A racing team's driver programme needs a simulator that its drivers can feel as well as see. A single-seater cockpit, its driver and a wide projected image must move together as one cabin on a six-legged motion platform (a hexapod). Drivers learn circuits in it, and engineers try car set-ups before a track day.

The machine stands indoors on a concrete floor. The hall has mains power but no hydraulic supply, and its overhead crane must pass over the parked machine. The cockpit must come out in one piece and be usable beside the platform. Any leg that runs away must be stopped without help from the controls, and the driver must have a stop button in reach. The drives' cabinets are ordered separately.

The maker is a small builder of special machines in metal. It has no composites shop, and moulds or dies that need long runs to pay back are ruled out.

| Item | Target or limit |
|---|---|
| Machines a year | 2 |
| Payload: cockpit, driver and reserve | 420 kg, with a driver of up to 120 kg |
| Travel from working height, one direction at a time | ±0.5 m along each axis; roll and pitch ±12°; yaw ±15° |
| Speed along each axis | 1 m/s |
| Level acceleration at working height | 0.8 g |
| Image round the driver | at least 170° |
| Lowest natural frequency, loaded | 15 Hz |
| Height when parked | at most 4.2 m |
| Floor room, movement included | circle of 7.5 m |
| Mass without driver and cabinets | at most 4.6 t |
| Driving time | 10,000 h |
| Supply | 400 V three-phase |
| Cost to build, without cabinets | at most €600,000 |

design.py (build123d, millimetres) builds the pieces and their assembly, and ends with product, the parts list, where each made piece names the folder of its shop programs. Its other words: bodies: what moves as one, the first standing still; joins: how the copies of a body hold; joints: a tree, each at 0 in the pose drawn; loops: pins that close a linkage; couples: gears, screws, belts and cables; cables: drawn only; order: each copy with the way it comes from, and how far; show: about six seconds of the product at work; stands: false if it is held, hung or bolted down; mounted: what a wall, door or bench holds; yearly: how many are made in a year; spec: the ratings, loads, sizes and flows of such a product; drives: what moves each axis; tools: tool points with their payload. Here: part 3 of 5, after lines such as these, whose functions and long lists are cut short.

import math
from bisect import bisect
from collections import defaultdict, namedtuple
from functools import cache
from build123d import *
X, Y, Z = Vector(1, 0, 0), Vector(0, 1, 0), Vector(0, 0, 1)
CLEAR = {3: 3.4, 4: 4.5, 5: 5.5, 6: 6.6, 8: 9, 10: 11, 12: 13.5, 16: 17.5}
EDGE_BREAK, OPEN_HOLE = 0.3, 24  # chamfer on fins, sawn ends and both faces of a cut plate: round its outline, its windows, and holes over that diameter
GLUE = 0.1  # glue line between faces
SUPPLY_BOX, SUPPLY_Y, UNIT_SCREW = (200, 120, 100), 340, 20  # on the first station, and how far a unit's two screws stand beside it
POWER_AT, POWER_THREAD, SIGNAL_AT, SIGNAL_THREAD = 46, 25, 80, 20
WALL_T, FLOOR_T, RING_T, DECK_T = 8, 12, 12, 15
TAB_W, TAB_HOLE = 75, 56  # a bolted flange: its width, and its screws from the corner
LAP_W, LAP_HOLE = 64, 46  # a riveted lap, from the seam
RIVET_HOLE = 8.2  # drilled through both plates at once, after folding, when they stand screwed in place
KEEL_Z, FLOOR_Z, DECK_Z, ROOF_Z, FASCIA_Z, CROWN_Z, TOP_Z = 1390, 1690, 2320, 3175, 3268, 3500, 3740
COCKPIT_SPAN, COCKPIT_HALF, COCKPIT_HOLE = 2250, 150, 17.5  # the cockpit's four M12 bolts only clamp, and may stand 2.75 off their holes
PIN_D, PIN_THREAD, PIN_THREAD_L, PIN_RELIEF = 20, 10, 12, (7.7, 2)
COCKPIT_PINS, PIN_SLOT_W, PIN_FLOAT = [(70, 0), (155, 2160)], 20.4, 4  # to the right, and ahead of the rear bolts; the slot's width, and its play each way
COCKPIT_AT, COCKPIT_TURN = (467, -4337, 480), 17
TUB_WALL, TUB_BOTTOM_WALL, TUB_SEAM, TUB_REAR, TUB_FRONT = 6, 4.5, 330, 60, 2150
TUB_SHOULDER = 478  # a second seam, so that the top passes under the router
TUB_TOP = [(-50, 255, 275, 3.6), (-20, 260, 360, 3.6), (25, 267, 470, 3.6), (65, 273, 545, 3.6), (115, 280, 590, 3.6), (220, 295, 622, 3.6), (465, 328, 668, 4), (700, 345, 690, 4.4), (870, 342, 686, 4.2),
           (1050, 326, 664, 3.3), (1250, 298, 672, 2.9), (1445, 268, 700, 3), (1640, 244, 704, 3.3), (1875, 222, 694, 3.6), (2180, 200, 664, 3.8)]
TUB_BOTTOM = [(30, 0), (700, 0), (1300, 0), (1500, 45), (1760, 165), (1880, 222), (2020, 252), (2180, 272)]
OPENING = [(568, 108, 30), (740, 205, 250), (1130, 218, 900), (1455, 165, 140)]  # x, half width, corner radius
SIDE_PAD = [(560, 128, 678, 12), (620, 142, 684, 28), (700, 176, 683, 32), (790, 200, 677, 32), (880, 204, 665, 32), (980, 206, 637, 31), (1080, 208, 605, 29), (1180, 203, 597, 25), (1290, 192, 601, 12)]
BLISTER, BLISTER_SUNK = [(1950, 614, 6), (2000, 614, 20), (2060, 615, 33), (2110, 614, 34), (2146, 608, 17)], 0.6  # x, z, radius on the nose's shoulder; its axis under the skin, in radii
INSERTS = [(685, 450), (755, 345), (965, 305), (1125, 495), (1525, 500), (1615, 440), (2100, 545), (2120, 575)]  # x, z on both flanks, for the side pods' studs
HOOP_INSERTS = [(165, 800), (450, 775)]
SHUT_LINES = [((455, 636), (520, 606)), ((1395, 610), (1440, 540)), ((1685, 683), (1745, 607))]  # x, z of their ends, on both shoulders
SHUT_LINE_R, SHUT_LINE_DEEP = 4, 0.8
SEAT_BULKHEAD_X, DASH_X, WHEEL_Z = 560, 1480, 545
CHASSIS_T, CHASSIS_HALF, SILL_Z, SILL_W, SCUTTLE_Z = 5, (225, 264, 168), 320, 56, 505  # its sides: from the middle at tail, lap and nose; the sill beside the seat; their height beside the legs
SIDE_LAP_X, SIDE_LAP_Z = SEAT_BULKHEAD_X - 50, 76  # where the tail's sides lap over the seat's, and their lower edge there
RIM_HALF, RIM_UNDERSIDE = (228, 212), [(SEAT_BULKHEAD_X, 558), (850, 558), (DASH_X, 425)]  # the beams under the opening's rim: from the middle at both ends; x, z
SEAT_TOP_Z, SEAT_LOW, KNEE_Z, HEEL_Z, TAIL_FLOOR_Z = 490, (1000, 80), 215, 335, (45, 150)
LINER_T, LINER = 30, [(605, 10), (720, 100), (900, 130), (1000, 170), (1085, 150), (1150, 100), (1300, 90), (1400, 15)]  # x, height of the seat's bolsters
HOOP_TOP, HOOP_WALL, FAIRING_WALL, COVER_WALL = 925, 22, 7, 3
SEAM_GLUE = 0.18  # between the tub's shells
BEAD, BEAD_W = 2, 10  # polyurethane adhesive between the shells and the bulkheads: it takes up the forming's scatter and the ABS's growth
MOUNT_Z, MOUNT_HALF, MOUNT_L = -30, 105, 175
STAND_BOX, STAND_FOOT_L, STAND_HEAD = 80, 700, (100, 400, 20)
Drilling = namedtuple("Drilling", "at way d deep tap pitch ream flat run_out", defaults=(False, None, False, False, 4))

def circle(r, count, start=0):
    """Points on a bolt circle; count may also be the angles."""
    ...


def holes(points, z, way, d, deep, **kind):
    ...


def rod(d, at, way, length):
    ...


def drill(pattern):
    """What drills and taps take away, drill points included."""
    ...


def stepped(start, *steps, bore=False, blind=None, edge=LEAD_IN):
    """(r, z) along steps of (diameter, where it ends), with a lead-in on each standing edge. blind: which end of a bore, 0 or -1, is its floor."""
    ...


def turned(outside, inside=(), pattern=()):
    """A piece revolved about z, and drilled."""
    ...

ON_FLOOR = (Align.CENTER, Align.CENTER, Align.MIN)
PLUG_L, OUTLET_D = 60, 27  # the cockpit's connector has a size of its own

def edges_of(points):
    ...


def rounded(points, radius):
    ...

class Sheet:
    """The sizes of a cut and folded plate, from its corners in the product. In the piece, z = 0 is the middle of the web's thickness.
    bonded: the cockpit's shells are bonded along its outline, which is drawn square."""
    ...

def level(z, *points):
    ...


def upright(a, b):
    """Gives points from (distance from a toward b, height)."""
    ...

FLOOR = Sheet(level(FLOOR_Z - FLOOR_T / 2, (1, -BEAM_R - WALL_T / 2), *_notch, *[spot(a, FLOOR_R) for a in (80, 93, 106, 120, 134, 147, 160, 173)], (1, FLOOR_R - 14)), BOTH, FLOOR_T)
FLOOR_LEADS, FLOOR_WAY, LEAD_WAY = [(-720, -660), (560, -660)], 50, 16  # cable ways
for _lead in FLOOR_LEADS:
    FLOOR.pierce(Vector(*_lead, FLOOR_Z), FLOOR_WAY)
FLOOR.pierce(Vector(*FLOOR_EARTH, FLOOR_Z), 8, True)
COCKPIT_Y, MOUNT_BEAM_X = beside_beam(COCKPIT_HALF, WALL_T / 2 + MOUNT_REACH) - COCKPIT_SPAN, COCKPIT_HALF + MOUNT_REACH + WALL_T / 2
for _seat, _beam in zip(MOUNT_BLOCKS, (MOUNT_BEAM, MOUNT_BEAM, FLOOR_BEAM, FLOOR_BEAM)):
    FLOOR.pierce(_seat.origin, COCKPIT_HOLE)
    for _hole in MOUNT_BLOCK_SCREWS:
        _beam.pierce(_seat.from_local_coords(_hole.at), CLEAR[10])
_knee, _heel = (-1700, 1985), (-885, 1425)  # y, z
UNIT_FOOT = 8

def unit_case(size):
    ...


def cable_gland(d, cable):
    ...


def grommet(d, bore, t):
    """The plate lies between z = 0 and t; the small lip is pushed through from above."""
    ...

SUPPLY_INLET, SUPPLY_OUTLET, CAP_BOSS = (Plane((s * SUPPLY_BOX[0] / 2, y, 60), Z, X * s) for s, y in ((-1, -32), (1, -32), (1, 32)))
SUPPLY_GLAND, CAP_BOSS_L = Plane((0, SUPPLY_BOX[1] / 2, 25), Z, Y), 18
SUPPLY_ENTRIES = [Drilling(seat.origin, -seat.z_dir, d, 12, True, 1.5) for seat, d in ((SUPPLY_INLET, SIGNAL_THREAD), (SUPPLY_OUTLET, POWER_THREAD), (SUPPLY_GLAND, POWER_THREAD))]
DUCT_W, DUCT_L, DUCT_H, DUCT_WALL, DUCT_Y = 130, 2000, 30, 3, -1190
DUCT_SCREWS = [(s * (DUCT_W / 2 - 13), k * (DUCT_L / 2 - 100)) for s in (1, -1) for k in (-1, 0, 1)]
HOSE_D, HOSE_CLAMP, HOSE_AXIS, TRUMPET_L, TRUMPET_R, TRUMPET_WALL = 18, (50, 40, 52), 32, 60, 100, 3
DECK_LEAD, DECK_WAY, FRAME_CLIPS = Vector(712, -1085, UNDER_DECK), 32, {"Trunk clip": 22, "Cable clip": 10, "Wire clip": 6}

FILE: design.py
def make_supply_box():
    with BuildPart() as box:
        add(unit_case(SUPPLY_BOX))
        with BuildSketch(Plane.XY.offset(SUPPLY_BOX[2])):
            RectangleRounded(110, 60, 5)  # the flap over trip and switch
        extrude(amount=14, taper=5)
        add(rod(OUTLET_D, CAP_BOSS.origin, X, CAP_BOSS_L))
        add(drill(SUPPLY_ENTRIES), mode=Mode.SUBTRACT)
    return box.part


def make_hose_gland():
    return cable_gland(POWER_THREAD, HOSE_D + 0.2)


def make_floor_duct():
    """Tray and clip-on lid are drawn as one."""
    with BuildPart() as duct:
        with BuildSketch(Plane.XZ):
            Rectangle(DUCT_W, UNIT_FOOT, align=(Align.CENTER, Align.MIN))
            Trapezoid(80, DUCT_H, 60, align=(Align.CENTER, Align.MIN))
            with Locations((0, DUCT_WALL)):
                Trapezoid(70, DUCT_H - 2 * DUCT_WALL, 60, align=(Align.CENTER, Align.MIN), mode=Mode.SUBTRACT)
        extrude(amount=DUCT_L / 2, both=True)
        add(drill(holes(DUCT_SCREWS, UNIT_FOOT, -Z, CLEAR[8], UNIT_FOOT)), mode=Mode.SUBTRACT)
    return duct.part


def make_floor_screw():
    """It ends at the floor."""
    return make_flange_bolt(8, UNIT_FOOT)


def make_hose_clamp():
    """The hose leaves along y, and cannot bend tighter than the trumpet. The two halves are drawn as one."""
    axis, flare = Axis((0, 0, HOSE_AXIS), Y), TRUMPET_R - math.sqrt(TRUMPET_R ** 2 - TRUMPET_L ** 2)
    throat, mouth = Vector(HOSE_D / 2, HOSE_CLAMP[1] / 2), Vector(HOSE_D / 2 + flare, HOSE_CLAMP[1] / 2 + TRUMPET_L)
    with BuildPart() as clamp:
        add(unit_case(HOSE_CLAMP))
        add([rod(10, (s * 17, 0, HOSE_CLAMP[2]), Z, 6) for s in (1, -1)])  # the screws that draw it shut
        add(rod(HOSE_D, axis.position - Y * HOSE_CLAMP[1], Y, 2 * HOSE_CLAMP[1]), mode=Mode.SUBTRACT)
        with BuildSketch(Plane.XY.offset(HOSE_AXIS)):
            with BuildLine():
                for wall in (0, TRUMPET_WALL):
                    RadiusArc(throat + X * wall, mouth + X * wall, TRUMPET_R)
                for end in (throat, mouth):
                    Line(end, end + X * TRUMPET_WALL)
            make_face()
        revolve(axis=axis)
    return clamp.part


def make_deck_grommet():
    return grommet(DECK_WAY, 24, DECK_T)


def make_trunk_clip():
    return p_clip(FRAME_CLIPS["Trunk clip"] / 2 + CLIP_BAND)


def make_cable_clip():
    return p_clip(FRAME_CLIPS["Cable clip"] / 2 + CLIP_BAND)


def make_wire_clip():
    return p_clip(FRAME_CLIPS["Wire clip"] / 2 + CLIP_BAND)


# ================================================================ Cockpit
def blend(rows, x):
    """The rows' values at x, on curves that never overshoot them."""
    rates = [[(v - u) / (b[0] - a[0]) for u, v in zip(a, b)] for a, b in zip(rows, rows[1:])]
    slopes = [rates[0], *([2 * p * q / (p + q) if p * q > 0 else 0 for p, q in zip(a, b)] for a, b in zip(rates, rates[1:])), rates[-1]]
    k = min(max(bisect([row[0] for row in rows], x) - 1, 0), len(rows) - 2)
    h = rows[k + 1][0] - rows[k][0]
    t = (x - rows[k][0]) / h
    return [(1 + 2 * t) * (1 - t) ** 2 * a + t * (1 - t) ** 2 * h * p + t * t * (3 - 2 * t) * b + t * t * (t - 1) * h * q for a, b, p, q in zip(rows[k], rows[k + 1], slopes[k], slopes[k + 1])][1:]


def skin(upper, x, t):
    """A point of the tub's outside; t runs from 0 on the left, over the top or the underside, to 1 on the right."""
    half, top, n = blend(TUB_TOP, x)
    base, lean = TUB_SEAM - 180, 0.07
    if not upper:
        rise = (TUB_SEAM - base) / (top - base)
        half *= (1 - rise ** n) ** (1 / n) * (1 - lean * rise) * 1.004
        base, (top,), n = TUB_SEAM + 20, blend(TUB_BOTTOM, x), 5
    c, s = math.cos(math.pi * t), math.sin(math.pi * t)
    r = (abs(c) ** n + abs(s) ** n) ** (-1 / n)
    return Vector(x, half * r * c * (1 - lean * r * s), base + (top - base) * r * s)


def skin_normal(upper, x, t):
    return (skin(upper, x, t + 0.002) - skin(upper, x, t - 0.002)).cross(skin(upper, x + 5, t) - skin(upper, x - 5, t)).normalized() * (1 if upper else -1)


def tub_section(upper, x, depth=0.0, count=20):
    """Points across the tub at x, so deep under its skin."""
    points = []
    for t in (k / count for k in range(count + 1)):
        normal = skin_normal(upper, x, t)
        out = Vector(0, normal.Y, normal.Z * (0 < t < 1))
        points.append(skin(upper, x, t) - out * (depth / out.dot(normal)))
    return points


def tub_arch(upper, x, depth):
    """That section as five splines that run smoothly into each other."""
    points = tub_section(upper, x, depth)
    ways = [points[1] - points[0], *((b - a) / 2 for a, b in zip(points, points[2:])), points[-1] - points[-2]]
    return [Edge.make_spline(points[k:k + 5], [ways[k], ways[k + 4]], parameters=list(range(5)), scale=False) for k in range(0, len(points) - 1, 4)]


@cache
def tub_body(upper, depth=0.0):
    """The solid of one half, running on past the seam and the ends."""
    stations = [-46, -32, -16, 2, 24, 50, 82, 122, 170] if upper else [40, 130]
    wires = []
    for x in [*stations, *range(230, TUB_FRONT + 40, 65)]:
        arch = tub_arch(upper, x, depth)
        wires.append(Wire([*arch, Edge.make_line(arch[-1] @ 1, arch[0] @ 0)]))
    return Solid.make_loft(wires)


def slab(x0, x1, z0, z1):
    return Solid.make_box(x1 - x0, 1000, z1 - z0, Plane((x0, -500, z0)))


def cockpit_opening():
    corners = [*[(x, -y, r) for x, y, r in OPENING], *OPENING[::-1]]
    with BuildSketch() as opening:
        Polygon(*[corner[:2] for corner in corners], align=None)
        for x, y, r in corners:
            fillet(opening.vertices().sort_by_distance((x, y, 0))[0], r)
    return opening.sketch


def flank(x, z, hand):
    """The plane that touches the tub's side at that place."""
    upper = z > TUB_SEAM
    t = min(range(500), key=lambda k: abs(skin(upper, x, k / 1000).Z - z)) / 1000
    t = t if hand > 0 else 1 - t
    return Plane(skin(upper, x, t), z_dir=skin_normal(upper, x, t))


def insert_holes(seats, deep=2 * TUB_WALL):
    return [Drilling(seat.origin, -seat.z_dir, 10, deep) for seat in seats]


INSERT_SEATS = {name: [flank(x, z, hand) for x, z in INSERTS if low < z < high for hand in (1, -1)]
                for name, low, high in (("Tub bottom", 0, TUB_SEAM), ("Tub waist", TUB_SEAM, TUB_SHOULDER), ("Tub top", TUB_SHOULDER, HOOP_TOP))}
INSERT_SEATS["Tub bottom"] = [seat.offset(-0.3) for seat in INSERT_SEATS["Tub bottom"]]  # forming thins its flanks
# The middle of the ball that engraves each shut line; it runs out at both ends
SHUT_LINE_PATHS = [[flank(x0 + (x1 - x0) * k / 8, z0 + (z1 - z0) * k / 8, hand).offset(SHUT_LINE_R + SHUT_LINE_DEEP * (-1 if k % 8 else 1)).origin for k in range(9)]
                   for (x0, z0), (x1, z1) in SHUT_LINES for hand in (1, -1)]


def shut_line(points):
    with BuildPart() as groove:
        with BuildLine() as path:
            way = Spline(*points) % 0
        with BuildSketch(Plane(points[0], way.cross(Z).cross(way), way)):
            Circle(SHUT_LINE_R)
        sweep(path=path.line)
    return groove.part


def make_pod_insert():
    return turned([(5 - GLUE / 2, -9), (5 - GLUE / 2, 0.2), (8.5, 0.2), (7.5, 1.8)], [(3, -9), (3, 1.8)])


def upper_shell(low, high):
    with BuildPart() as shell:
        add(tub_body(True) & slab(-100, TUB_FRONT, low, high))
        add(tub_body(True, TUB_WALL), mode=Mode.SUBTRACT)
    return shell.part


def make_tub_top():
    lines = [shut_line(points) for points in SHUT_LINE_PATHS]
    with BuildPart() as top:
        add(upper_shell(TUB_SHOULDER, 800))
        extrude(cockpit_opening(), 800, mode=Mode.SUBTRACT)
        add([*lines, *drill(insert_holes(INSERT_SEATS["Tub top"]))], mode=Mode.SUBTRACT)
    return top.part


def make_tub_waist():
    with BuildPart() as waist:
        add(upper_shell(TUB_SEAM, TUB_SHOULDER - SEAM_GLUE))
        add(drill(insert_holes(INSERT_SEATS["Tub waist"])), mode=Mode.SUBTRACT)
    return waist.part


def make_tub_bottom():
    with BuildPart() as bottom:
        add(tub_body(False) & slab(TUB_REAR, TUB_FRONT, -50, TUB_SEAM - SEAM_GLUE))
        add(tub_body(False, TUB_BOTTOM_WALL), mode=Mode.SUBTRACT)
        add(drill(insert_holes(INSERT_SEATS["Tub bottom"])), mode=Mode.SUBTRACT)
    return bottom.part


def stack(rows, wall=0):
    """A loft upward through plans of (z, from x, to x, half width, corner radius)."""
    with BuildPart() as body:
        for z, x0, x1, half, r in rows:
            with BuildSketch(Plane.XY.offset(z)):
                with Locations(((x0 + x1) / 2, 0)):
                    RectangleRounded(x1 - x0 - 2 * wall, 2 * (half - wall), r - wall)
        loft()
    return body.part


HOOP = [(560, 92, 535, 125, 60), (760, 112, 478, 95, 50), (HOOP_TOP, 130, 425, 62, 40)]
HOOP_CAP = [HOOP[-1], (960, 170, 412, 52, 36), (985, 270, 400, 34, 26)]
HOOP_SPLIT = Plane((425, 0, 640), z_dir=(285, 0, 50))
HEADREST_BACK = Plane((490, 0, 740), Y, X.rotate(Axis.Y, -17))
# From its back: width, underside, top, corner radius. The nape roll hangs down into the opening, and stands 38 mm ahead of its rear edge
HEADREST = [(0, 190, -126, 91, 55), (35, 182, -123, 77, 53), (58, 166, -119, 63, 48), (70, 140, -112, 50, 40)]
NAPE_ROLL = [(0, 204, -127, -45, 32), (72, 188, -121, -52, 28), (90, 160, -110, -62, 20)]
for _name, (_x, _z) in zip(("Hoop fairing", "Roll hoop"), HOOP_INSERTS):
    INSERT_SEATS[_name] = [Plane(point, z_dir=normal) for point, normal in stack(HOOP).find_intersection_points(Axis((_x, 0, _z), Y))]


def hoop_shell(name, keep, gap, wall):
    with BuildPart() as shell:
        add(stack(HOOP) - stack(HOOP, wall))
        split(bisect_by=HOOP_SPLIT.offset(gap), keep=keep)
        add(tub_body(True, -GLUE), mode=Mode.SUBTRACT)
        add(drill(insert_holes(INSERT_SEATS[name])), mode=Mode.SUBTRACT)
    return shell.part


def make_hoop_fairing():
    return hoop_shell("Hoop fairing", Keep.BOTTOM, 0, FAIRING_WALL)


def make_roll_hoop():
    return hoop_shell("Roll hoop", Keep.TOP, GLUE, HOOP_WALL)

def make_hoop_cap():
    with BuildPart() as cap:
        add(stack(HOOP_CAP))
        with BuildSketch(Plane.XY.offset(HOOP_TOP + 20)):
            with Locations((290, 0)):
                SlotOverall(200, 36)  # the camera pod
        extrude(amount=58)
        add(stack(HOOP_CAP[:2], 8) & slab(0, 600, HOOP_TOP, HOOP_TOP + 25), mode=Mode.SUBTRACT)
    return cap.part


def headrest_seat():
    """The deck behind the opening, seen from the headrest's back."""
    return HEADREST_BACK.to_local_coords((tub_body(True, -GLUE) & slab(380, 720, 520, 800)) - extrude(cockpit_opening(), 800))


def make_headrest():
    """z runs forward from its back."""
    seat = headrest_seat()
    with BuildPart() as rest:
        for rows in (HEADREST, NAPE_ROLL):
            for ahead, width, low, top, r in rows:
                with BuildSketch(Plane.XY.offset(ahead)):
                    with Locations((0, (low + top) / 2)):
                        RectangleRounded(width, top - low, r)
            loft()
        add(seat, mode=Mode.SUBTRACT)
    return rest.part


def roll(rows, flat):
    """A loft along x through ellipses, which are so flat."""
    with BuildPart() as body:
        for x, y, z, r in rows:
            with BuildSketch(Plane.YZ.offset(x)):
                with Locations((y, z)):
                    Ellipse(flat * r, r, rotation=-90)
        loft()
    return body.part


@cache
def make_side_pad_left():
    """It lies on the rim, and hangs down inside the opening."""
    rim = tub_body(True, -GLUE) - extrude(Pos(0, 0, 720) * cockpit_opening(), 200, dir=(0.03, -0.03, -1))
    with BuildPart() as pad:
        add(roll(SIDE_PAD, 0.65))
        add(rim, mode=Mode.SUBTRACT)
    return pad.part


def make_side_pad_right():
    return mirror(make_side_pad_left(), Plane.XZ)


@cache
def make_nose_blister_left():
    with BuildPart() as blister:  # printed and bonded on
        add(roll([(*flank(x, z, 1).offset(-BLISTER_SUNK * r).origin, r) for x, z, r in BLISTER], 1.05))
        add(tub_body(True, -GLUE), mode=Mode.SUBTRACT)
    return blister.part


def make_nose_blister_right():
    return mirror(make_nose_blister_left(), Plane.XZ)


REAR_X, FRONT_X = TUB_REAR - BEAD, TUB_FRONT + BEAD  # the end bulkheads' inner faces
NOSE_X = FRONT_X + WALL_T
NOSE_COVER = [(0, 167, 560, 666), (65, 160, 563, 656), (125, 142, 574, 645), (162, 104, 596, 636), (183, 45, 616, 628)]  # from the bulkhead: half width, underside, top


def make_nose_cover():
    """It overhangs the pedal unit, and is open below."""
    with BuildPart() as cover:
        for wall, rows, mode in ((0, NOSE_COVER, Mode.ADD), (COVER_WALL, NOSE_COVER[:3], Mode.SUBTRACT)):
            for x, half, low, top in rows:
                with BuildSketch(Plane.YZ.offset(NOSE_X + (x or wall))):
                    with BuildLine():
                        w, z0, z1 = half - wall, low - wall, top - wall
                        Spline((-w, z0), (-0.7 * w, z0 + 0.8 * (z1 - z0)), (0, z1), (0.7 * w, z0 + 0.8 * (z1 - z0)), (w, z0))
                        Line((w, z0), (-w, z0))
                    make_face()
            loft(mode=mode)
    return cover.part


LEAD_D = 12
SIDE_COVER_AT, SIDE_COVER_W, SIDE_COVER_H, SIDE_COVER_Y = (785, 205), 190, 220, -375
COVER_LEAD = Vector(SIDE_COVER_AT[0], SIDE_COVER_Y + 20, 225)


def make_side_cover():
    """It carries the cockpit's lead along the right flank, and has a spout for it at each end."""
    with BuildPart() as cover:
        add(rod(LEAD_D + 8, COVER_LEAD - X * (SIDE_COVER_W / 2 + 15), X, SIDE_COVER_W + 30))
        for wall, mode in ((0, Mode.ADD), (COVER_WALL, Mode.SUBTRACT)):
            with BuildSketch(Plane.XZ.offset(-SIDE_COVER_Y - wall)):
                with Locations(SIDE_COVER_AT):
                    RectangleRounded(SIDE_COVER_W - 2 * wall, SIDE_COVER_H - 2 * wall, 12 - wall)
            extrude(amount=-125, mode=mode)
        add([tub_body(False, -GLUE), rod(LEAD_D + 0.5, COVER_LEAD - X * SIDE_COVER_W, X, 2 * SIDE_COVER_W)], mode=Mode.SUBTRACT)
    return cover.part


# ---- Chassis. Two sides, lapped behind the seat bulkhead, run from mount to mount and leave 460 mm at the hips; bulkheads, floors and seat are riveted between them.
# A beam under each rim takes the driver's weight as he gets in, so the shells carry only themselves
def crosswise(x):
    return upright((x, 0), (x, 1))


def both_sides(*half):
    return [*half, *[(-y, z) for y, z in half[::-1]]]


def on_side(x, z, hand=-1):
    """A point in the middle of a side's thickness; the right one, if not said."""
    tail, waist, nose = CHASSIS_HALF
    end, half = (REAR_X, tail) if x < SIDE_LAP_X else (FRONT_X, nose)
    return Vector(x, hand * (waist + (half - waist) * (x - SIDE_LAP_X) / (end - SIDE_LAP_X)), z)


def skin_outline(upper, x, depth):
    """From left to right round a plate across the tub, so deep under the skin at whichever face is the tighter."""
    faces = zip(*([edge @ ((k + 0.5) / 12) for edge in tub_arch(upper, x + s * WALL_T / 2, depth) for k in range(12)] for s in (1, -1)))
    points = [min(pair, key=lambda p: math.hypot(p.Y, p.Z - TUB_SEAM)) for pair in faces]
    return [Vector(x, p.Y, p.Z) for p in points if (p.Z - TUB_SEAM) * (1 if upper else -1) > 3]


FRONT_BULKHEAD = Sheet([*skin_outline(True, NOSE_X - WALL_T / 2, -1), *skin_outline(False, NOSE_X - WALL_T / 2, -1)[::-1]], bonded=True)
REAR_BULKHEAD = Sheet([Vector(REAR_X - WALL_T / 2, p.Y, min(p.Z, TUB_SEAM - 1)) for p in tub_section(False, TUB_REAR, -1, 20)], bonded=True)
NOSE_LOW, NOSE_SEAM, NOSE_RIVET_Y, NOSE_RIVETS = 305, (315, 495), 142, 5  # the seam through side, front bulkhead and front mount
THIN_LAP = (48, 30)  # a 5 mm plate's flange, and its rivets from the corner


def tail_side(hand):
    side = Sheet([on_side(x, z, hand) for x, z in ((REAR_X, 95), (SIDE_LAP_X, SIDE_LAP_Z), (SIDE_LAP_X, SILL_Z), (REAR_X, SILL_Z))], t=CHASSIS_T, radius=3)
    side.fold(3, Y * -hand, THIN_LAP[0], (10, 75), [REAR_BULKHEAD], 4, THIN_LAP[1], True, margin=18)
    return side


def chassis_side(hand):
    notch = [(DASH_X + 2, SCUTTLE_Z), (DASH_X + 2, RIM_UNDERSIDE[-1][1] - 5)]  # for the rim's beam
    outline = [(SIDE_LAP_X, SIDE_LAP_Z), (900, 44), (1150, 44), (1300, 54), (DASH_X, 102), (1760, 218), (1880, 264), (FRONT_X, NOSE_LOW), (FRONT_X, SCUTTLE_Z), *notch, (1300, SILL_Z), (SIDE_LAP_X, SILL_Z)]
    side = Sheet([on_side(x, z, hand) for x, z in outline], t=CHASSIS_T, radius=3)
    side.fold(7, Y * -hand, THIN_LAP[0], (NOSE_SEAM[0] - NOSE_LOW, SCUTTLE_Z - NOSE_SEAM[1]), [FRONT_BULKHEAD], NOSE_RIVETS, CHASSIS_HALF[-1] - NOSE_RIVET_Y, True, margin=18, shared=True)
    side.fold(11, Y * hand, SILL_W, (50, 120))
    side.fold(12, -X, LAP_W, (17, 4), [TAIL_SIDES[hand < 0]], 7, LAP_HOLE, True, margin=18)
    return side


TAIL_SIDES = TAIL_SIDE_LEFT, TAIL_SIDE_RIGHT = tail_side(1), tail_side(-1)
SIDES = CHASSIS_SIDE_LEFT, CHASSIS_SIDE_RIGHT = chassis_side(1), chassis_side(-1)


def side_at(x, hand=-1):
    return (TAIL_SIDES if x < SIDE_LAP_X else SIDES)[hand < 0]


def between_sides(sheet, edges, toward, ends, count, sides=SIDES):
    """Rivets the sheet's left and right edge to the sides; ends holds for the left."""
    width, reach = THIN_LAP if sheet.t == CHASSIS_T else (LAP_W, LAP_HOLE)
    for edge, side, short in zip(edges, sides, (ends, ends[::-1])):
        sheet.fold(edge, toward, width, short, [side], count, reach, True)


def in_keel(point):
    return abs(point.Y) < on_side(point.X, 0, 1).Y - 30


def bulkhead(x, low, high, rivets):
    """It stands between the sides, spreads over them to carry the upper shells, and reaches down to the lower."""
    arch = [p for p in skin_outline(True, x, TUB_WALL + BEAD) if p.Z > high + 2]
    keel = [p for p in skin_outline(False, x, TUB_BOTTOM_WALL + BEAD) if in_keel(p)]
    sheet = Sheet([on_side(x, low, 1), on_side(x, arch[0].Z, 1), *arch, on_side(x, arch[0].Z), on_side(x, low), *keel[::-1]], bonded=True)
    between_sides(sheet, (0, len(arch) + 2), X, (10, arch[0].Z - high + 10), rivets)
    return sheet


SEAT_BULKHEAD, DASH_BULKHEAD = bulkhead(SEAT_BULKHEAD_X, 70, SILL_Z, 4), bulkhead(DASH_X, 120, SCUTTLE_Z, 5)
SEAT_BULKHEAD.window(crosswise(SEAT_BULKHEAD_X)(*both_sides((130, 200), (130, 420))), 60)
DASH_BULKHEAD.window(crosswise(DASH_X)(*both_sides((145, KNEE_Z + 8), (145, 490), (95, 490), (75, 465))), 20)


def bead(outlines, x, length):
    """Adhesive that fills the first outline but for the others, from x forward."""
    faces = [rounded([(p.Y, p.Z) for p in outline], 0) for outline in outlines]
    with BuildPart() as piece:
        with BuildSketch(Plane.YZ.offset(x)):
            for k, face in enumerate(faces):
                add(face, mode=Mode.SUBTRACT if k else Mode.ADD)
        extrude(amount=length, dir=X)
    return piece.part


def arch_bead(x, high):
    outer, inner = zip(*[pair for pair in zip(skin_outline(True, x, TUB_WALL), skin_outline(True, x, TUB_WALL + BEAD)) if pair[1].Z > high + 2])
    return bead([[*outer, *inner[::-1]]], x - WALL_T / 2, WALL_T)


def make_seat_bead():
    return arch_bead(SEAT_BULKHEAD_X, SILL_Z)


def make_dash_bead():
    return arch_bead(DASH_X, SCUTTLE_Z)


def keel_bead(x):
    outer, inner = zip(*[pair for pair in zip(skin_outline(False, x, -BEAD_W), skin_outline(False, x, TUB_BOTTOM_WALL + BEAD)) if in_keel(pair[1])])
    strip = bead([[*outer, *inner[::-1]]], x - WALL_T / 2, WALL_T)
    with BuildPart() as piece:
        add(strip)
        add(tub_body(False, TUB_BOTTOM_WALL), mode=Mode.INTERSECT)
    return piece.part


def make_seat_keel_bead():
    return keel_bead(SEAT_BULKHEAD_X)


def make_dash_keel_bead():
    return keel_bead(DASH_X)


def on_rim(x, z, hand):
    return Vector(x, hand * (RIM_HALF[0] + (RIM_HALF[1] - RIM_HALF[0]) * (x - SEAT_BULKHEAD_X) / (DASH_X - SEAT_BULKHEAD_X)), z)


def under_shell(x, y):
    """The height that leaves a bead's room under the upper shell."""
    a, b = next((a, b) for a, b in edges_of(tub_section(True, x, TUB_WALL + BEAD, 80)) if b.Y < y)
    return a.Z + (b.Z - a.Z) * (y - a.Y) / (b.Y - a.Y)


RIM_TOP = [(x, under_shell(x, on_rim(x, 0, 1).Y + WALL_T / 2)) for x in range(SEAT_BULKHEAD_X, DASH_X + 1, 46)]


def rim_beam(hand):
    """A 120 kg driver on its middle bends it 1 mm, at under 40 MPa."""
    beam = Sheet([on_rim(x, z, hand) for x, z in (*RIM_UNDERSIDE, *RIM_TOP[::-1])], bonded=True)
    beam.fold(len(RIM_UNDERSIDE) - 1, Y * -hand, LAP_W, (8, 4), [DASH_BULKHEAD], 2, LAP_HOLE, True, margin=17)
    beam.fold(len(beam.corners) - 1, Y * -hand, LAP_W, (4, 0), [SEAT_BULKHEAD], 2, LAP_HOLE, True, margin=17)
    return beam


RIM_BEAM_LEFT, RIM_BEAM_RIGHT = rim_beam(1), rim_beam(-1)


@cache
def make_rim_bead_left():
    edge = RIM_TOP[1:-1]
    strip = rounded([RIM_BEAM_LEFT.flat(on_rim(x, z, 1)) for x, z in (*edge, *[(x, z + 40) for x, z in edge[::-1]])], 0)
    with BuildPart() as piece:
        with BuildSketch(RIM_BEAM_LEFT.plane):
            add(strip)
        extrude(amount=WALL_T / 2, both=True)
        add(tub_body(True, TUB_WALL), mode=Mode.INTERSECT)
    return piece.part


def make_rim_bead_right():
    return mirror(make_rim_bead_left(), Plane.XZ)


def make_tail_bead():
    return bead([[*skin_outline(False, TUB_REAR, 0), *skin_outline(False, TUB_REAR, BEAD_W)[::-1]]], REAR_X, BEAD)


def make_nose_bead():
    return bead([[*skin_outline(True, TUB_FRONT, depth), *skin_outline(False, TUB_FRONT, depth)[::-1]] for depth in (0, BEAD_W)], TUB_FRONT, BEAD)


def floor_plan(*half):
    """Points from (x, y or None on the side, z) along the left half."""
    left = [on_side(x, z, 1) if y is None else Vector(x, y, z) for x, y, z in half]
    return [*left, *[Vector(p.X, -p.Y, p.Z) for p in left[::-1]]]


def ramp(x0, z0, x1, z1, *stations):
    return floor_plan(*[(x, y, z0 + (z1 - z0) * (x - x0) / (x1 - x0)) for x, y in stations])


DASH_LAP = 130  # half the seam through seat pan, dash and footwell floor
SEAT_BACK = Sheet(ramp(SEAT_BULKHEAD_X, SEAT_TOP_Z, *SEAT_LOW, (SEAT_BULKHEAD_X, None), (SEAT_LOW[0], None)), gap=3, radius=4)
SEAT_PAN = Sheet(ramp(*SEAT_LOW, DASH_X, KNEE_Z, (SEAT_LOW[0], None), (DASH_X, None)), gap=3, radius=4)
FOOTWELL_FLOOR = Sheet(ramp(DASH_X, KNEE_Z, FRONT_X, HEEL_Z, (DASH_X, DASH_LAP + 10), (DASH_X + 90, None), (FRONT_X - 60, None), (FRONT_X, 80)), t=CHASSIS_T, radius=3)
TAIL_FLOOR = Sheet(ramp(REAR_X, TAIL_FLOOR_Z[0], SEAT_BULKHEAD_X, TAIL_FLOOR_Z[1], (REAR_X, 175), (220, None), (SIDE_LAP_X - LAP_W, None), (SEAT_BULKHEAD_X, 220)), t=CHASSIS_T, radius=3)
between_sides(SEAT_BACK, (0, 2), -Z, (250, 15), 4)
between_sides(SEAT_PAN, (0, 2), -Z, (85, 70), 4)
between_sides(FOOTWELL_FLOOR, (1, 5), Z, (15, 15), 5)
between_sides(TAIL_FLOOR, (1, 5), Z, (15, 15), 4, TAIL_SIDES)
SEAT_BACK.fold(3, Z, LAP_W, (40, 40), [SEAT_BULKHEAD], 5, LAP_HOLE, True)
SEAT_PAN.fold(1, -Z, LAP_W, [on_side(DASH_X, 0, 1).Y - DASH_LAP] * 2, [DASH_BULKHEAD], 4, LAP_HOLE, True, beyond=CHASSIS_T)
FOOTWELL_FLOOR.fold(7, -Z, LAP_W, (10, 10), [DASH_BULKHEAD], 4, LAP_HOLE, True, shared=True)
TAIL_FLOOR.fold(3, -Z, THIN_LAP[0], (20, 20), [SEAT_BULKHEAD], 3, THIN_LAP[1], True)

# Mounts: four M12 hold the cockpit on the cradle floor, or on its stand
_deck = Sheet(level(MOUNT_Z - FLOOR_T / 2, X, Y, -X), t=FLOOR_T)
REAR_MOUNT = Sheet(crosswise(REAR_X - 1.5 * WALL_T)(*both_sides((190, MOUNT_Z), (190, 160))))
REAR_MOUNT.fold(3, -X, 90, (0, 0), [_deck])
REAR_MOUNT.rivet(-X, [REAR_BULKHEAD], *crosswise(REAR_X - 1.5 * WALL_T)(*both_sides((50, 135), (150, 135))))
TAIL_FLOOR.fold(7, Z, THIN_LAP[0], (10, 10), [REAR_BULKHEAD], 5, THIN_LAP[1], True, beyond=WALL_T)
REAR_BOLT = Vector(REAR_X - 1.5 * WALL_T - 60, -COCKPIT_HALF, MOUNT_Z + WALL_T)
FRONT_BOLT = REAR_BOLT + X * COCKPIT_SPAN


def front_mount(hand):
    side = upright((NOSE_X, hand * MOUNT_HALF), (NOSE_X + 1, hand * MOUNT_HALF))
    mount = Sheet(side((-110, MOUNT_Z), (MOUNT_L, MOUNT_Z), (MOUNT_L, 550), (0, 550), (0, 255), (-50, 200)), radius=6)
    mount.fold(0, Y * hand, TAB_W, (40, 10), [_deck])
    mount.folds[0].holes.append((mount.on_flange(mount.folds[0], Vector(FRONT_BOLT.X, hand * COCKPIT_HALF, MOUNT_Z)), COCKPIT_HOLE))
    mount.fold(3, Y * hand, 58, (550 - NOSE_SEAM[1], NOSE_SEAM[0] - 255), [FRONT_BULKHEAD], NOSE_RIVETS, NOSE_RIVET_Y - MOUNT_HALF, True, margin=18, beyond=CHASSIS_T)
    for window in (((40, 320), (150, 320), (95, 250)), ((158, 295), (158, 160), (108, 230)), ((35, 290), (82, 230), (35, 165)), ((5, 40), (150, 40), (150, 135), (95, 210))):
        mount.window(side(*window), 9)
    return mount


FRONT_MOUNT_LEFT, FRONT_MOUNT_RIGHT = front_mount(1), front_mount(-1)
# A lattice across the two front mounts takes the cornering load from the bulkhead down to their feet
_lattice = crosswise(NOSE_X + WALL_T / 2)
NOSE_BRACE = Sheet(_lattice(*both_sides((MOUNT_HALF, MOUNT_Z + 15), (MOUNT_HALF, HEEL_Z + 30))), radius=4)
for _edge, _mount, _ends in ((0, FRONT_MOUNT_LEFT, (8, 190)), (2, FRONT_MOUNT_RIGHT, (190, 8))):
    NOSE_BRACE.fold(_edge, -X, LAP_W, _ends, [_mount], 4, LAP_HOLE, True)
for _window in (((-55, 20), (40, 75), (-55, 130)), ((55, 105), (55, 215), (-40, 160))):
    NOSE_BRACE.window(_lattice(*_window), 9)
FOOTWELL_FLOOR.fold(3, -Z, THIN_LAP[0], (10, 10), [FRONT_BULKHEAD], 3, THIN_LAP[1], True, beyond=WALL_T)
NOSE_BRACE.rivet(X, [FRONT_BULKHEAD], *_lattice(*both_sides((48, HEEL_Z + 14))))
for _floor, _plate in ((TAIL_FLOOR, REAR_MOUNT), (FOOTWELL_FLOOR, NOSE_BRACE)):
    for _head, _way, _, _grip in _floor.fasteners:
        _plate.pierce(_head - _way * _grip, RIVET_HOLE)
_heel, _toe = REAR_MOUNT.folds[0], FRONT_MOUNT_RIGHT.folds[0]
_round, _slotted = [Vector(REAR_BOLT.X + ahead, -right, REAR_BOLT.Z) for right, ahead in COCKPIT_PINS]
_heel.holes.extend((REAR_MOUNT.on_flange(_heel, Vector(REAR_BOLT.X, s * COCKPIT_HALF, MOUNT_Z)), COCKPIT_HOLE) for s in (1, -1))
REAR_MOUNT.bore(_round, -Z, PIN_D + 0.2)
_toe.slots.append((*(FRONT_MOUNT_RIGHT.on_flange(_toe, _slotted + X * x) for x in (0, PIN_FLOAT)), PIN_SLOT_W))
for _x, _y in COCKPIT_PINS:
    FLOOR.pierce(Vector(_x, COCKPIT_Y + _y, FLOOR_Z), PIN_THREAD, True)


# ---- Seat and harness
def on_seat(x, y=0, lift=0):
    """A point so high over the seat's plates."""
    faces = [sheet.plane.offset(math.copysign(WALL_T / 2, sheet.plane.z_dir.Z)) for sheet in (SEAT_BACK, SEAT_PAN)]
    return Vector(x, y, lift + max(face.origin.Z - (x - face.origin.X) * face.z_dir.X / face.z_dir.Z for face in faces))


def side_face(x, z, hand, out):
    """On a side's outer face, 1, or its inner, -1; its x looks down."""
    normal = side_at(x, hand).plane.z_dir
    normal *= math.copysign(1, normal.Y * hand * out)
    return Plane(on_side(x, z, hand) + normal * (CHASSIS_T / 2), -Z, normal)


BELT_W, BELT_T, BELT_PLATE_T, BELT_PLATE_L, BUCKLE_X, CROTCH_X, SHOULDER_BELT_Y, LAP_BELT_Y = 50, 2, 3, 45, 1045, 1215, 75, 162
_pan = (on_seat(CROTCH_X) - on_seat(BUCKLE_X)).normalized()
BELT_ANCHORS = [*((Plane((SEAT_BULKHEAD_X + WALL_T / 2, hand * SHOULDER_BELT_Y, 615), -Z, X), SEAT_BULKHEAD) for hand in (1, -1)),
                *((Plane(on_seat(BUCKLE_X, hand * LAP_BELT_Y), Y * hand, _pan.cross(Y)), SEAT_PAN) for hand in (1, -1)),
                (Plane(on_seat(CROTCH_X), -_pan, _pan.cross(Y)), SEAT_PAN)]
BUCKLE = Plane(on_seat(BUCKLE_X, 0, LINER_T + 2), _pan, _pan.cross(Y))
for _seat, _plate in BELT_ANCHORS:
    _plate.pierce(_seat.origin, CLEAR[10])


def make_seat_liner():
    """Each driver has his own, which lies in the seat under the belts. This is the largest, 430 mm between its padded flanks; the belts' bolts lie sunk in its wells."""
    with BuildPart() as liner:
        for x, high in LINER:
            half, top, lean = on_side(x, 0, 1).Y - CHASSIS_T / 2 - 1, LINER_T + high, 0.04 * ((x == LINER[-1][0]) - (x == LINER[0][0]))
            with BuildSketch(Plane(on_seat(x), Y, (1, 0, lean))) as section:
                Polygon(*both_sides((half, 0), (half - 0.02 * top, top), (half - 13, top), (half - 16, LINER_T + min(high / 2, 40)), (half - 55, LINER_T)), align=None)
                fillet(section.vertices().filter_by(lambda v: v.Y > 1), 4)
        loft(ruled=True)
        for x, y, size in ((CROTCH_X - 22, 0, (100, BELT_W + 8)), *((BUCKLE_X - 4, s * (LAP_BELT_Y + 15), (BELT_W + 22, BELT_PLATE_L + 17)) for s in (1, -1))):
            for lift, grow in ((-30, 0), (90, 7)):
                with BuildSketch(Plane(on_seat(x, y, lift))):
                    RectangleRounded(size[0] + grow, size[1] + grow, 6)
            loft(mode=Mode.SUBTRACT)
    return liner.part


def band(stations, width, thickness):
    """A strip through (point, the way across it)."""
    points = [Vector(point) for point, _ in stations]
    ways = [(b - a).normalized() for a, b in zip(points, points[1:])]
    with BuildPart() as strip:
        for point, (_, side), before, after in zip(points, stations, [ways[0], *ways], [*ways, ways[-1]]):
            with BuildSketch(Plane(point, side, side.cross(before + after).cross(side))):
                Rectangle(width, thickness)
        loft(ruled=True)
    return strip.part


def make_harness():
    """Buckled, and lying slack on the seat; its adjusters are left out."""
    lying = LINER_T + 6
    runs = [*([((x, hand * SHOULDER_BELT_Y, z), Y) for x, z in ((584, 556), (600, 505))] + [(on_seat(x, hand * y, lying), Y) for x, y in ((625, SHOULDER_BELT_Y), (1000, 27), (1025, 27))] for hand in (1, -1)),
            *([(on_seat(BUCKLE_X, hand * y, lying + lift), BUCKLE.x_dir) for y, lift in ((200, 12), (180, 24), (130, 6), (25, 6))] for hand in (1, -1)),
            [(on_seat(x, 0, lying + lift), Y) for x, lift in ((CROTCH_X - 56, -22), (CROTCH_X - 74, 2), (BUCKLE_X + 25, 2))]]
    straps = [band([(seat.from_local_coords((BELT_PLATE_L - 4, 0, BELT_PLATE_T / 2)), seat.y_dir * math.copysign(1, seat.y_dir.dot(run[0][1]))), *run], BELT_W, BELT_T)
              for (seat, _), run in zip(BELT_ANCHORS, runs)]
    with BuildPart() as harness:
        with BuildSketch(*[seat for seat, _ in BELT_ANCHORS]) as plate:
            Polygon((-15, -13), (BELT_PLATE_L, -BELT_W / 2 - 6), (BELT_PLATE_L, BELT_W / 2 + 6), (-15, 13), align=None)
            fillet(plate.vertices(), 4)
            Circle(CLEAR[10] / 2, mode=Mode.SUBTRACT)
        extrude(amount=BELT_PLATE_T)
        add([*straps, BUCKLE * turned(stepped(0, (80, 18), (60, 28), edge=2))])
    return harness.part


# ---- Controls and leads
PEDAL_SCREWS, PEDAL_BAR_Z = [Drilling(Vector(-WALL_T, y, z), -X, 6, 12, True) for y in (-65, 65) for z in (395, 515)], 410
PEDAL_PIVOTS, PEDAL_TRAVEL = [Plane((-125, y, 400), Z.rotate(Axis.Y, -20), Y) for y in (55, -55)], 18  # brake and throttle
PEDAL_FLANGE_T, CARRIAGE_L, PEDAL_RAIL, PEDAL_REACH = 12, 138, 36, 100  # a knob winds the pedals so far toward a shorter driver
WHEEL_SCREWS, WHEEL_BOLTS = circle(70, 4, 45), circle(35, 3, 90)
RESERVOIRS, HOSE_Z = [(NOSE_X + x, 480) for x in (60, 121)], 398
FRONT_BULKHEAD.window(crosswise(NOSE_X)(*both_sides((49, 378), (49, 524))), 4)
for _hole in PEDAL_SCREWS:
    FRONT_BULKHEAD.pierce(_hole.at + X * NOSE_X, CLEAR[6])
for _y, _z in WHEEL_SCREWS:
    DASH_BULKHEAD.pierce(Vector(DASH_X, _y, WHEEL_Z + _z), CLEAR[8])
DASH_BULKHEAD.pierce(Vector(DASH_X, 0, WHEEL_Z), 90)
for _x, _z in RESERVOIRS:
    FRONT_MOUNT_RIGHT.pierce(Vector(_x, -MOUNT_HALF, _z), CLEAR[8])
    FRONT_MOUNT_RIGHT.pierce(Vector(_x, -MOUNT_HALF, HOSE_Z), LEAD_WAY)
# The lead comes in by a gland, and runs in clips between the right side and the shell, where the driver cannot reach it
TAIL_GLAND, DASH_EARTH = Vector(REAR_X - WALL_T, -130, 270), Vector(DASH_X + WALL_T / 2, -140, 590)
SIDE_WAYS, SIDE_WAY_D = [(260, 230), (1150, 280), (1660, 410)], 25
CLIPS = [(390, 190), (690, 185), (950, 170), (1200, 200), (1570, 350)]
CLIP_W, CLIP_BAND, CLIP_REACH, CLIP_LIFT, CLIP_T = 15, 1, 7, 8.8, 2.2  # the reach is from its loop to its screw
REAR_BULKHEAD.bore(TAIL_GLAND, X, SIGNAL_THREAD, True, 1.5)
DASH_BULKHEAD.pierce(DASH_EARTH, 8, True)
for _at in SIDE_WAYS:
    side_at(_at[0]).pierce(on_side(*_at), SIDE_WAY_D)
for _at in CLIPS:
    side_at(_at[0]).pierce(on_side(*_at), 6, True)
# The driver's stop button stands on the right sill, under his hand: 320 mm from the wheel's axis, and 120 mm nearer than the wheel
SILL_STOP, STOP_HOLE = Vector(1200, -256, SILL_Z), 22.3  # IEC 60947-5-1
STOP_NUT_AT, STOP_THREAD_L, STOP_DEEP = 2, 13, 47  # under its collar
_sill = CHASSIS_SIDE_RIGHT.folds[1]
_sill.holes.append((CHASSIS_SIDE_RIGHT.on_flange(_sill, SILL_STOP), STOP_HOLE))
# Along the steering column, from the motor's flange toward the driver
SHAFT_REACH, HUB_T, WHEEL_REACH, WHEEL_T = 70, 8, 134, 28
# The quick release is a tapered hexagon. Its ball lock draws the wheel on to the six flanks, its only seat, so that it has no backlash
RELEASE_FLATS, RELEASE_L, RELEASE_TAPER, RELEASE_ROOM = 32, 32, 8, 2  # across its root; its length; degrees a side; the room over its tip
WHEEL_OUTLINE, WHEEL_WINDOW = [(110, -95), (148, -10), (133, 80), (60, 105)], [(68, -62), (90, -62), (116, -8), (105, 52), (68, 62)]
PADDLE_PIVOTS, PADDLE_TRAVEL = [Plane((s * 46, 0, WHEEL_REACH - 32), X * s, Y * -s) for s in (1, -1)], 5

COCKPIT_PIN = [(PIN_THREAD / 2 - 1, -PIN_THREAD_L), (PIN_THREAD / 2, 1 - PIN_THREAD_L), (PIN_THREAD / 2, 0), (PIN_D / 2, 0), (PIN_D / 2, 18), (5, 30)]
PIN_HOLE = [Drilling(Vector(PIN_D / 2, 0, 13), -X, 5, PIN_D)]  # for the bar that tightens it


def make_cockpit_pin():
    root, width = PIN_RELIEF
    return turned([*COCKPIT_PIN[:2], (PIN_THREAD / 2, -width), (root / 2, -width), (root / 2, 0), *COCKPIT_PIN[3:]], (), PIN_HOLE)


def make_cockpit_stop():
    """Its collar stands on the panel at z = 0."""
    with BuildPart() as collar:
        Cylinder(29.5 / 2, 11, align=ON_FLOOR)
        fillet(collar.edges().group_by(Axis.Z)[-1], 1.2)
        add(rod(22, (0, 0, 0), -Z, STOP_THREAD_L))
        add(rod(18.3, (0, 0, 5), Z, 12), mode=Mode.SUBTRACT)
    return collar.part


def make_stop_head():
    with BuildPart() as head:
        add(rod(40, (0, 0, 20), Z, 19))
        fillet(head.edges().group_by(Axis.Z)[-1], 9.5)
        fillet(head.edges().group_by(Axis.Z)[0], 1.5)
        add(rod(18, (0, 0, 10.2), Z, 20))
    return head.part


def make_stop_nut():
    with BuildPart() as ring:
        with BuildSketch(Plane.XY.offset(-STOP_NUT_AT)):
            Circle(29 / 2)
            Circle(22 / 2, mode=Mode.SUBTRACT)
            with PolarLocations(29 / 2, 12):
                Circle(1.45, mode=Mode.SUBTRACT)
        extrude(amount=-6)
    return ring.part


def make_stop_contacts():
    """A coupling with two contact blocks, each with a screw terminal at both ends."""
    with BuildPart() as contacts:
        with BuildSketch(Plane.XY.offset(-STOP_THREAD_L)):
            RectangleRounded(29.5, 29.5, 2)
        extrude(amount=-6)
        with Locations((0, 0, -STOP_DEEP)), GridLocations(10, 0, 2, 1):
            Box(9.7, 38, STOP_DEEP - STOP_THREAD_L - 6, align=ON_FLOOR)
        with Locations((0, 0, 8 - STOP_DEEP)), GridLocations(10, 38, 2, 2):
            Box(4.5, 12, 4.5, mode=Mode.SUBTRACT)
        with Locations((0, 0, -STOP_DEEP)), GridLocations(10, 28, 2, 2):
            Cylinder(3.25, 3, mode=Mode.SUBTRACT)
    return contacts.part


def p_clip(lift):
    """The lead runs along y, so high over the origin, and the screw stands at +x."""
    r, bend, upper = lift - CLIP_BAND / 2, 2, CLIP_T - CLIP_BAND / 2
    fall = math.asin((lift - upper - bend) / (r + bend))
    foot, end = (r + bend) * math.cos(fall), lift + CLIP_REACH + CLIP_W / 2
    with BuildPart() as clip:
        with BuildLine(Plane.XZ) as path:
            Line((end, CLIP_BAND / 2), (0, CLIP_BAND / 2))
            CenterArc((0, lift), r, -90, -270 - math.degrees(fall))
            CenterArc((foot, upper + bend), bend, 180 - math.degrees(fall), 90 + math.degrees(fall))
            Line((foot, upper), (end, upper))
        with BuildSketch(Plane((end, 0, CLIP_BAND / 2), Y, -X)):
            Rectangle(CLIP_W, CLIP_BAND)
        sweep(path=path.line)
        add(rod(6.4, (lift + CLIP_REACH, 0, 0), Z, CLIP_T), mode=Mode.SUBTRACT)
        fillet(clip.edges().filter_by(Axis.Z).group_by(Axis.X)[-1], 6)
    return clip.part


def make_lead_clip():
    return p_clip(CLIP_LIFT)


def make_clip_liner():
    """A rubber channel that grips the band's edges."""
    with BuildPart() as liner:
        with BuildSketch(Plane.YZ) as channel:
            for z, width, height, mode in ((1, CLIP_W + 2.4, 3.6, Mode.ADD), (CLIP_BAND / 2, CLIP_W + 0.1, CLIP_BAND + 0.1, Mode.SUBTRACT), (-0.5, CLIP_W - 4, 1.2, Mode.SUBTRACT)):
                with Locations((0, z)):
                    Rectangle(width, height, mode=mode)
        extrude(amount=6.25)
        revolve(channel.sketch, Axis((0, 0, CLIP_LIFT), Y), 288)
        split(bisect_by=Plane.XY)
    return liner.part


def make_side_grommet():
    return grommet(SIDE_WAY_D, 18, CHASSIS_T)


def make_steering_motor():
    """Its flange is z = 0; the shaft points along +z."""
    with BuildPart() as motor:
        Box(130, 130, 200, align=(Align.CENTER, Align.CENTER, Align.MAX))
        chamfer(motor.edges().filter_by(Axis.Z), 6)
        add([rod(40.1, (0, 0, 0), -Z, 100), *drill(holes(WHEEL_SCREWS, 0, -Z, 8, 15, tap=True))], mode=Mode.SUBTRACT)
    return motor.part


def make_steering_shaft():
    return turned(stepped(-99.9, (40, SHAFT_REACH - 20), (86, SHAFT_REACH)), (), holes(WHEEL_BOLTS, SHAFT_REACH, -Z, 6, 20, tap=True))


def make_wheel_hub():
    """The half of the quick release that stays on the shaft."""
    with BuildPart() as hub:
        add(turned(stepped(0, (86, HUB_T)), (), holes(WHEEL_BOLTS, 0, Z, CLEAR[6], HUB_T)))
        with BuildSketch(Plane.XY.offset(HUB_T)):
            RegularPolygon(RELEASE_FLATS / 2, 6, major_radius=False)
        extrude(amount=RELEASE_L, taper=RELEASE_TAPER)
    return hub.part


def lever(length, thick, wide, pad):
    """It lies along x, and is pushed anticlockwise about z; the pad (long, thick, wide) is on its clockwise face."""
    with BuildPart() as piece:
        with BuildSketch():
            Rectangle(length, thick, align=(Align.MIN, Align.CENTER))
            Circle(thick)
            Circle(thick / 2 + 0.05, mode=Mode.SUBTRACT)
        extrude(amount=wide / 2, both=True)
        with BuildSketch(Plane.XZ.offset(thick / 2)):
            with Locations((length - pad[0] / 3, 0)):
                RectangleRounded(pad[0], pad[2], 10)
        extrude(amount=pad[1])
    return piece.part


def lever_room(length, thick, wide, travel):
    """The slot that such a lever swings in, round its pin; the slot's two walls are its stops."""
    end = [Vector(x, thick / 2).rotate(Axis.Z, travel) for x in (length, 0)]
    with BuildPart() as room:
        with BuildSketch():
            Polygon((0, -thick / 2), (length, -thick / 2), *[(p.X, p.Y) for p in end], align=None)
            Circle(thick + 0.3)
            Circle(thick / 2, mode=Mode.SUBTRACT)
        extrude(amount=wide / 2 + 0.1, both=True)
    return room.part


PEDAL_LEVER, PADDLE_LEVER = (150, 16, 14), (70, 5, 16)


def make_pedal():
    return lever(*PEDAL_LEVER, (85, 6, 60))


def make_shift_paddle():
    return lever(*PADDLE_LEVER, (36, 3, 100))


def make_steering_wheel():
    """z runs along the column, y is up."""
    slot, outline = lever_room(*PADDLE_LEVER, PADDLE_TRAVEL), rounded(both_sides(*WHEEL_OUTLINE), 40)
    windows = [rounded([(s * x, y) for x, y in WHEEL_WINDOW[::s]], 10) for s in (1, -1)]
    with BuildPart() as wheel:
        with BuildSketch(Plane.XY.offset(WHEEL_REACH)):
            add(outline)
            add(windows, mode=Mode.SUBTRACT)
        extrude(amount=WHEEL_T)
        fillet(wheel.edges().filter_by(Axis.Z, reverse=True), 11)
        with BuildSketch(Plane.XY.offset(WHEEL_REACH + WHEEL_T)):
            with Locations((0, 55)):
                RectangleRounded(96, 54, 4)  # the display
        extrude(amount=-2, mode=Mode.SUBTRACT)
        add([rod(14, (x, y, WHEEL_REACH + WHEEL_T), Z, 5) for x in (-36, 0, 36) for y in (0, -40)])
        add(rod(52, (0, 0, WHEEL_REACH), -Z, WHEEL_REACH - SHAFT_REACH - 2 * HUB_T))
        with BuildSketch(Plane.XY.offset(SHAFT_REACH + HUB_T)):
            RegularPolygon(RELEASE_FLATS / 2, 6, major_radius=False)
        extrude(amount=RELEASE_L + RELEASE_ROOM, taper=RELEASE_TAPER, mode=Mode.SUBTRACT)
        with Locations(*[(pivot.origin.X, 0, WHEEL_REACH) for pivot in PADDLE_PIVOTS]):
            Box(20, 30, 44, align=(Align.CENTER, Align.CENTER, Align.MAX))
        add([pivot * slot for pivot in PADDLE_PIVOTS], mode=Mode.SUBTRACT)
    return wheel.part


def make_pedal_unit():
    """x = 0 is the bulkhead's outer face. Flange and rail lie inside, so that the foot presses them on to it; master cylinders and throttle transducer pass through."""
    with BuildPart() as unit:
        with Locations((-WALL_T, 0, 370)):
            Box(PEDAL_FLANGE_T, 160, 165, align=(Align.MAX, Align.CENTER, Align.MIN))
        with Locations((-WALL_T, 0, PEDAL_BAR_Z)):
            Box(300, 90, 54, align=(Align.MIN, Align.CENTER, Align.CENTER))
            Box(PEDAL_FLANGE_T + CARRIAGE_L + PEDAL_REACH, PEDAL_RAIL, PEDAL_RAIL, align=(Align.MAX, Align.CENTER, Align.CENTER))
        add(rod(54, (-WALL_T - PEDAL_FLANGE_T - CARRIAGE_L - PEDAL_REACH, 0, PEDAL_BAR_Z), -X, 18))
        with Locations(Location((218, 0, 470), (0, 22, 0))):
            Box(65, 88, 78)
        add(drill(PEDAL_SCREWS), mode=Mode.SUBTRACT)
    return unit.part


def make_pedal_carriage():
    slot = lever_room(*PEDAL_LEVER, PEDAL_TRAVEL)
    with BuildPart() as carriage:
        with Locations((-WALL_T - PEDAL_FLANGE_T, 0, 370)):
            Box(CARRIAGE_L, 160, 70, align=(Align.MAX, Align.CENTER, Align.MIN))
        with Locations((0, 0, PEDAL_BAR_Z)):
            Box(3 * CARRIAGE_L, PEDAL_RAIL + 0.1, PEDAL_RAIL + 0.1, mode=Mode.SUBTRACT)
        add([pivot * slot for pivot in PEDAL_PIVOTS], mode=Mode.SUBTRACT)
    return carriage.part


RESERVOIR_STUD = 20


def make_reservoir():
    """Can, band and cap. The band's stud is at the origin, and points along +y."""
    with BuildPart() as reservoir:
        with Locations((0, -42, 0)):
            add(turned(stepped(-52, (54, -10), (57, 10), (54, 20), (58, 52), edge=3)))
        add(rod(18, (0, 0, 0), -Y, 20))
        add(rod(8, (0, 0, 0), Y, RESERVOIR_STUD))
    return reservoir.part


# The stand that the cockpit waits on, welded from square tube
STAND_LEG_L = COCKPIT_AT[2] + MOUNT_Z - STAND_HEAD[2] - STAND_BOX
STAND_WALL = 5
STAND_HOLES = holes([(0, s * COCKPIT_HALF) for s in (1, -1)], STAND_HEAD[2], -Z, 12, STAND_HEAD[2], tap=True)


def square_tube(length):
    with BuildPart() as piece:
        with BuildSketch():
            RectangleRounded(STAND_BOX, STAND_BOX, 2 * STAND_WALL)
            RectangleRounded(STAND_BOX - 2 * STAND_WALL, STAND_BOX - 2 * STAND_WALL, STAND_WALL, mode=Mode.SUBTRACT)
        extrude(amount=length)
        chamfer(piece.edges().filter_by(Axis.Z, reverse=True), EDGE_BREAK)
    return piece.part


def make_stand_foot():
    return square_tube(STAND_FOOT_L)


def make_stand_leg():
    return square_tube(STAND_LEG_L)


def make_stand_spine():
    return square_tube(COCKPIT_SPAN - STAND_BOX)


def make_stand_head():
    with BuildPart() as head:
        Box(*STAND_HEAD, align=ON_FLOOR)
        chamfer(head.edges().filter_by(Axis.Z, reverse=True), EDGE_BREAK)
        add(drill(STAND_HOLES), mode=Mode.SUBTRACT)
    return head.part
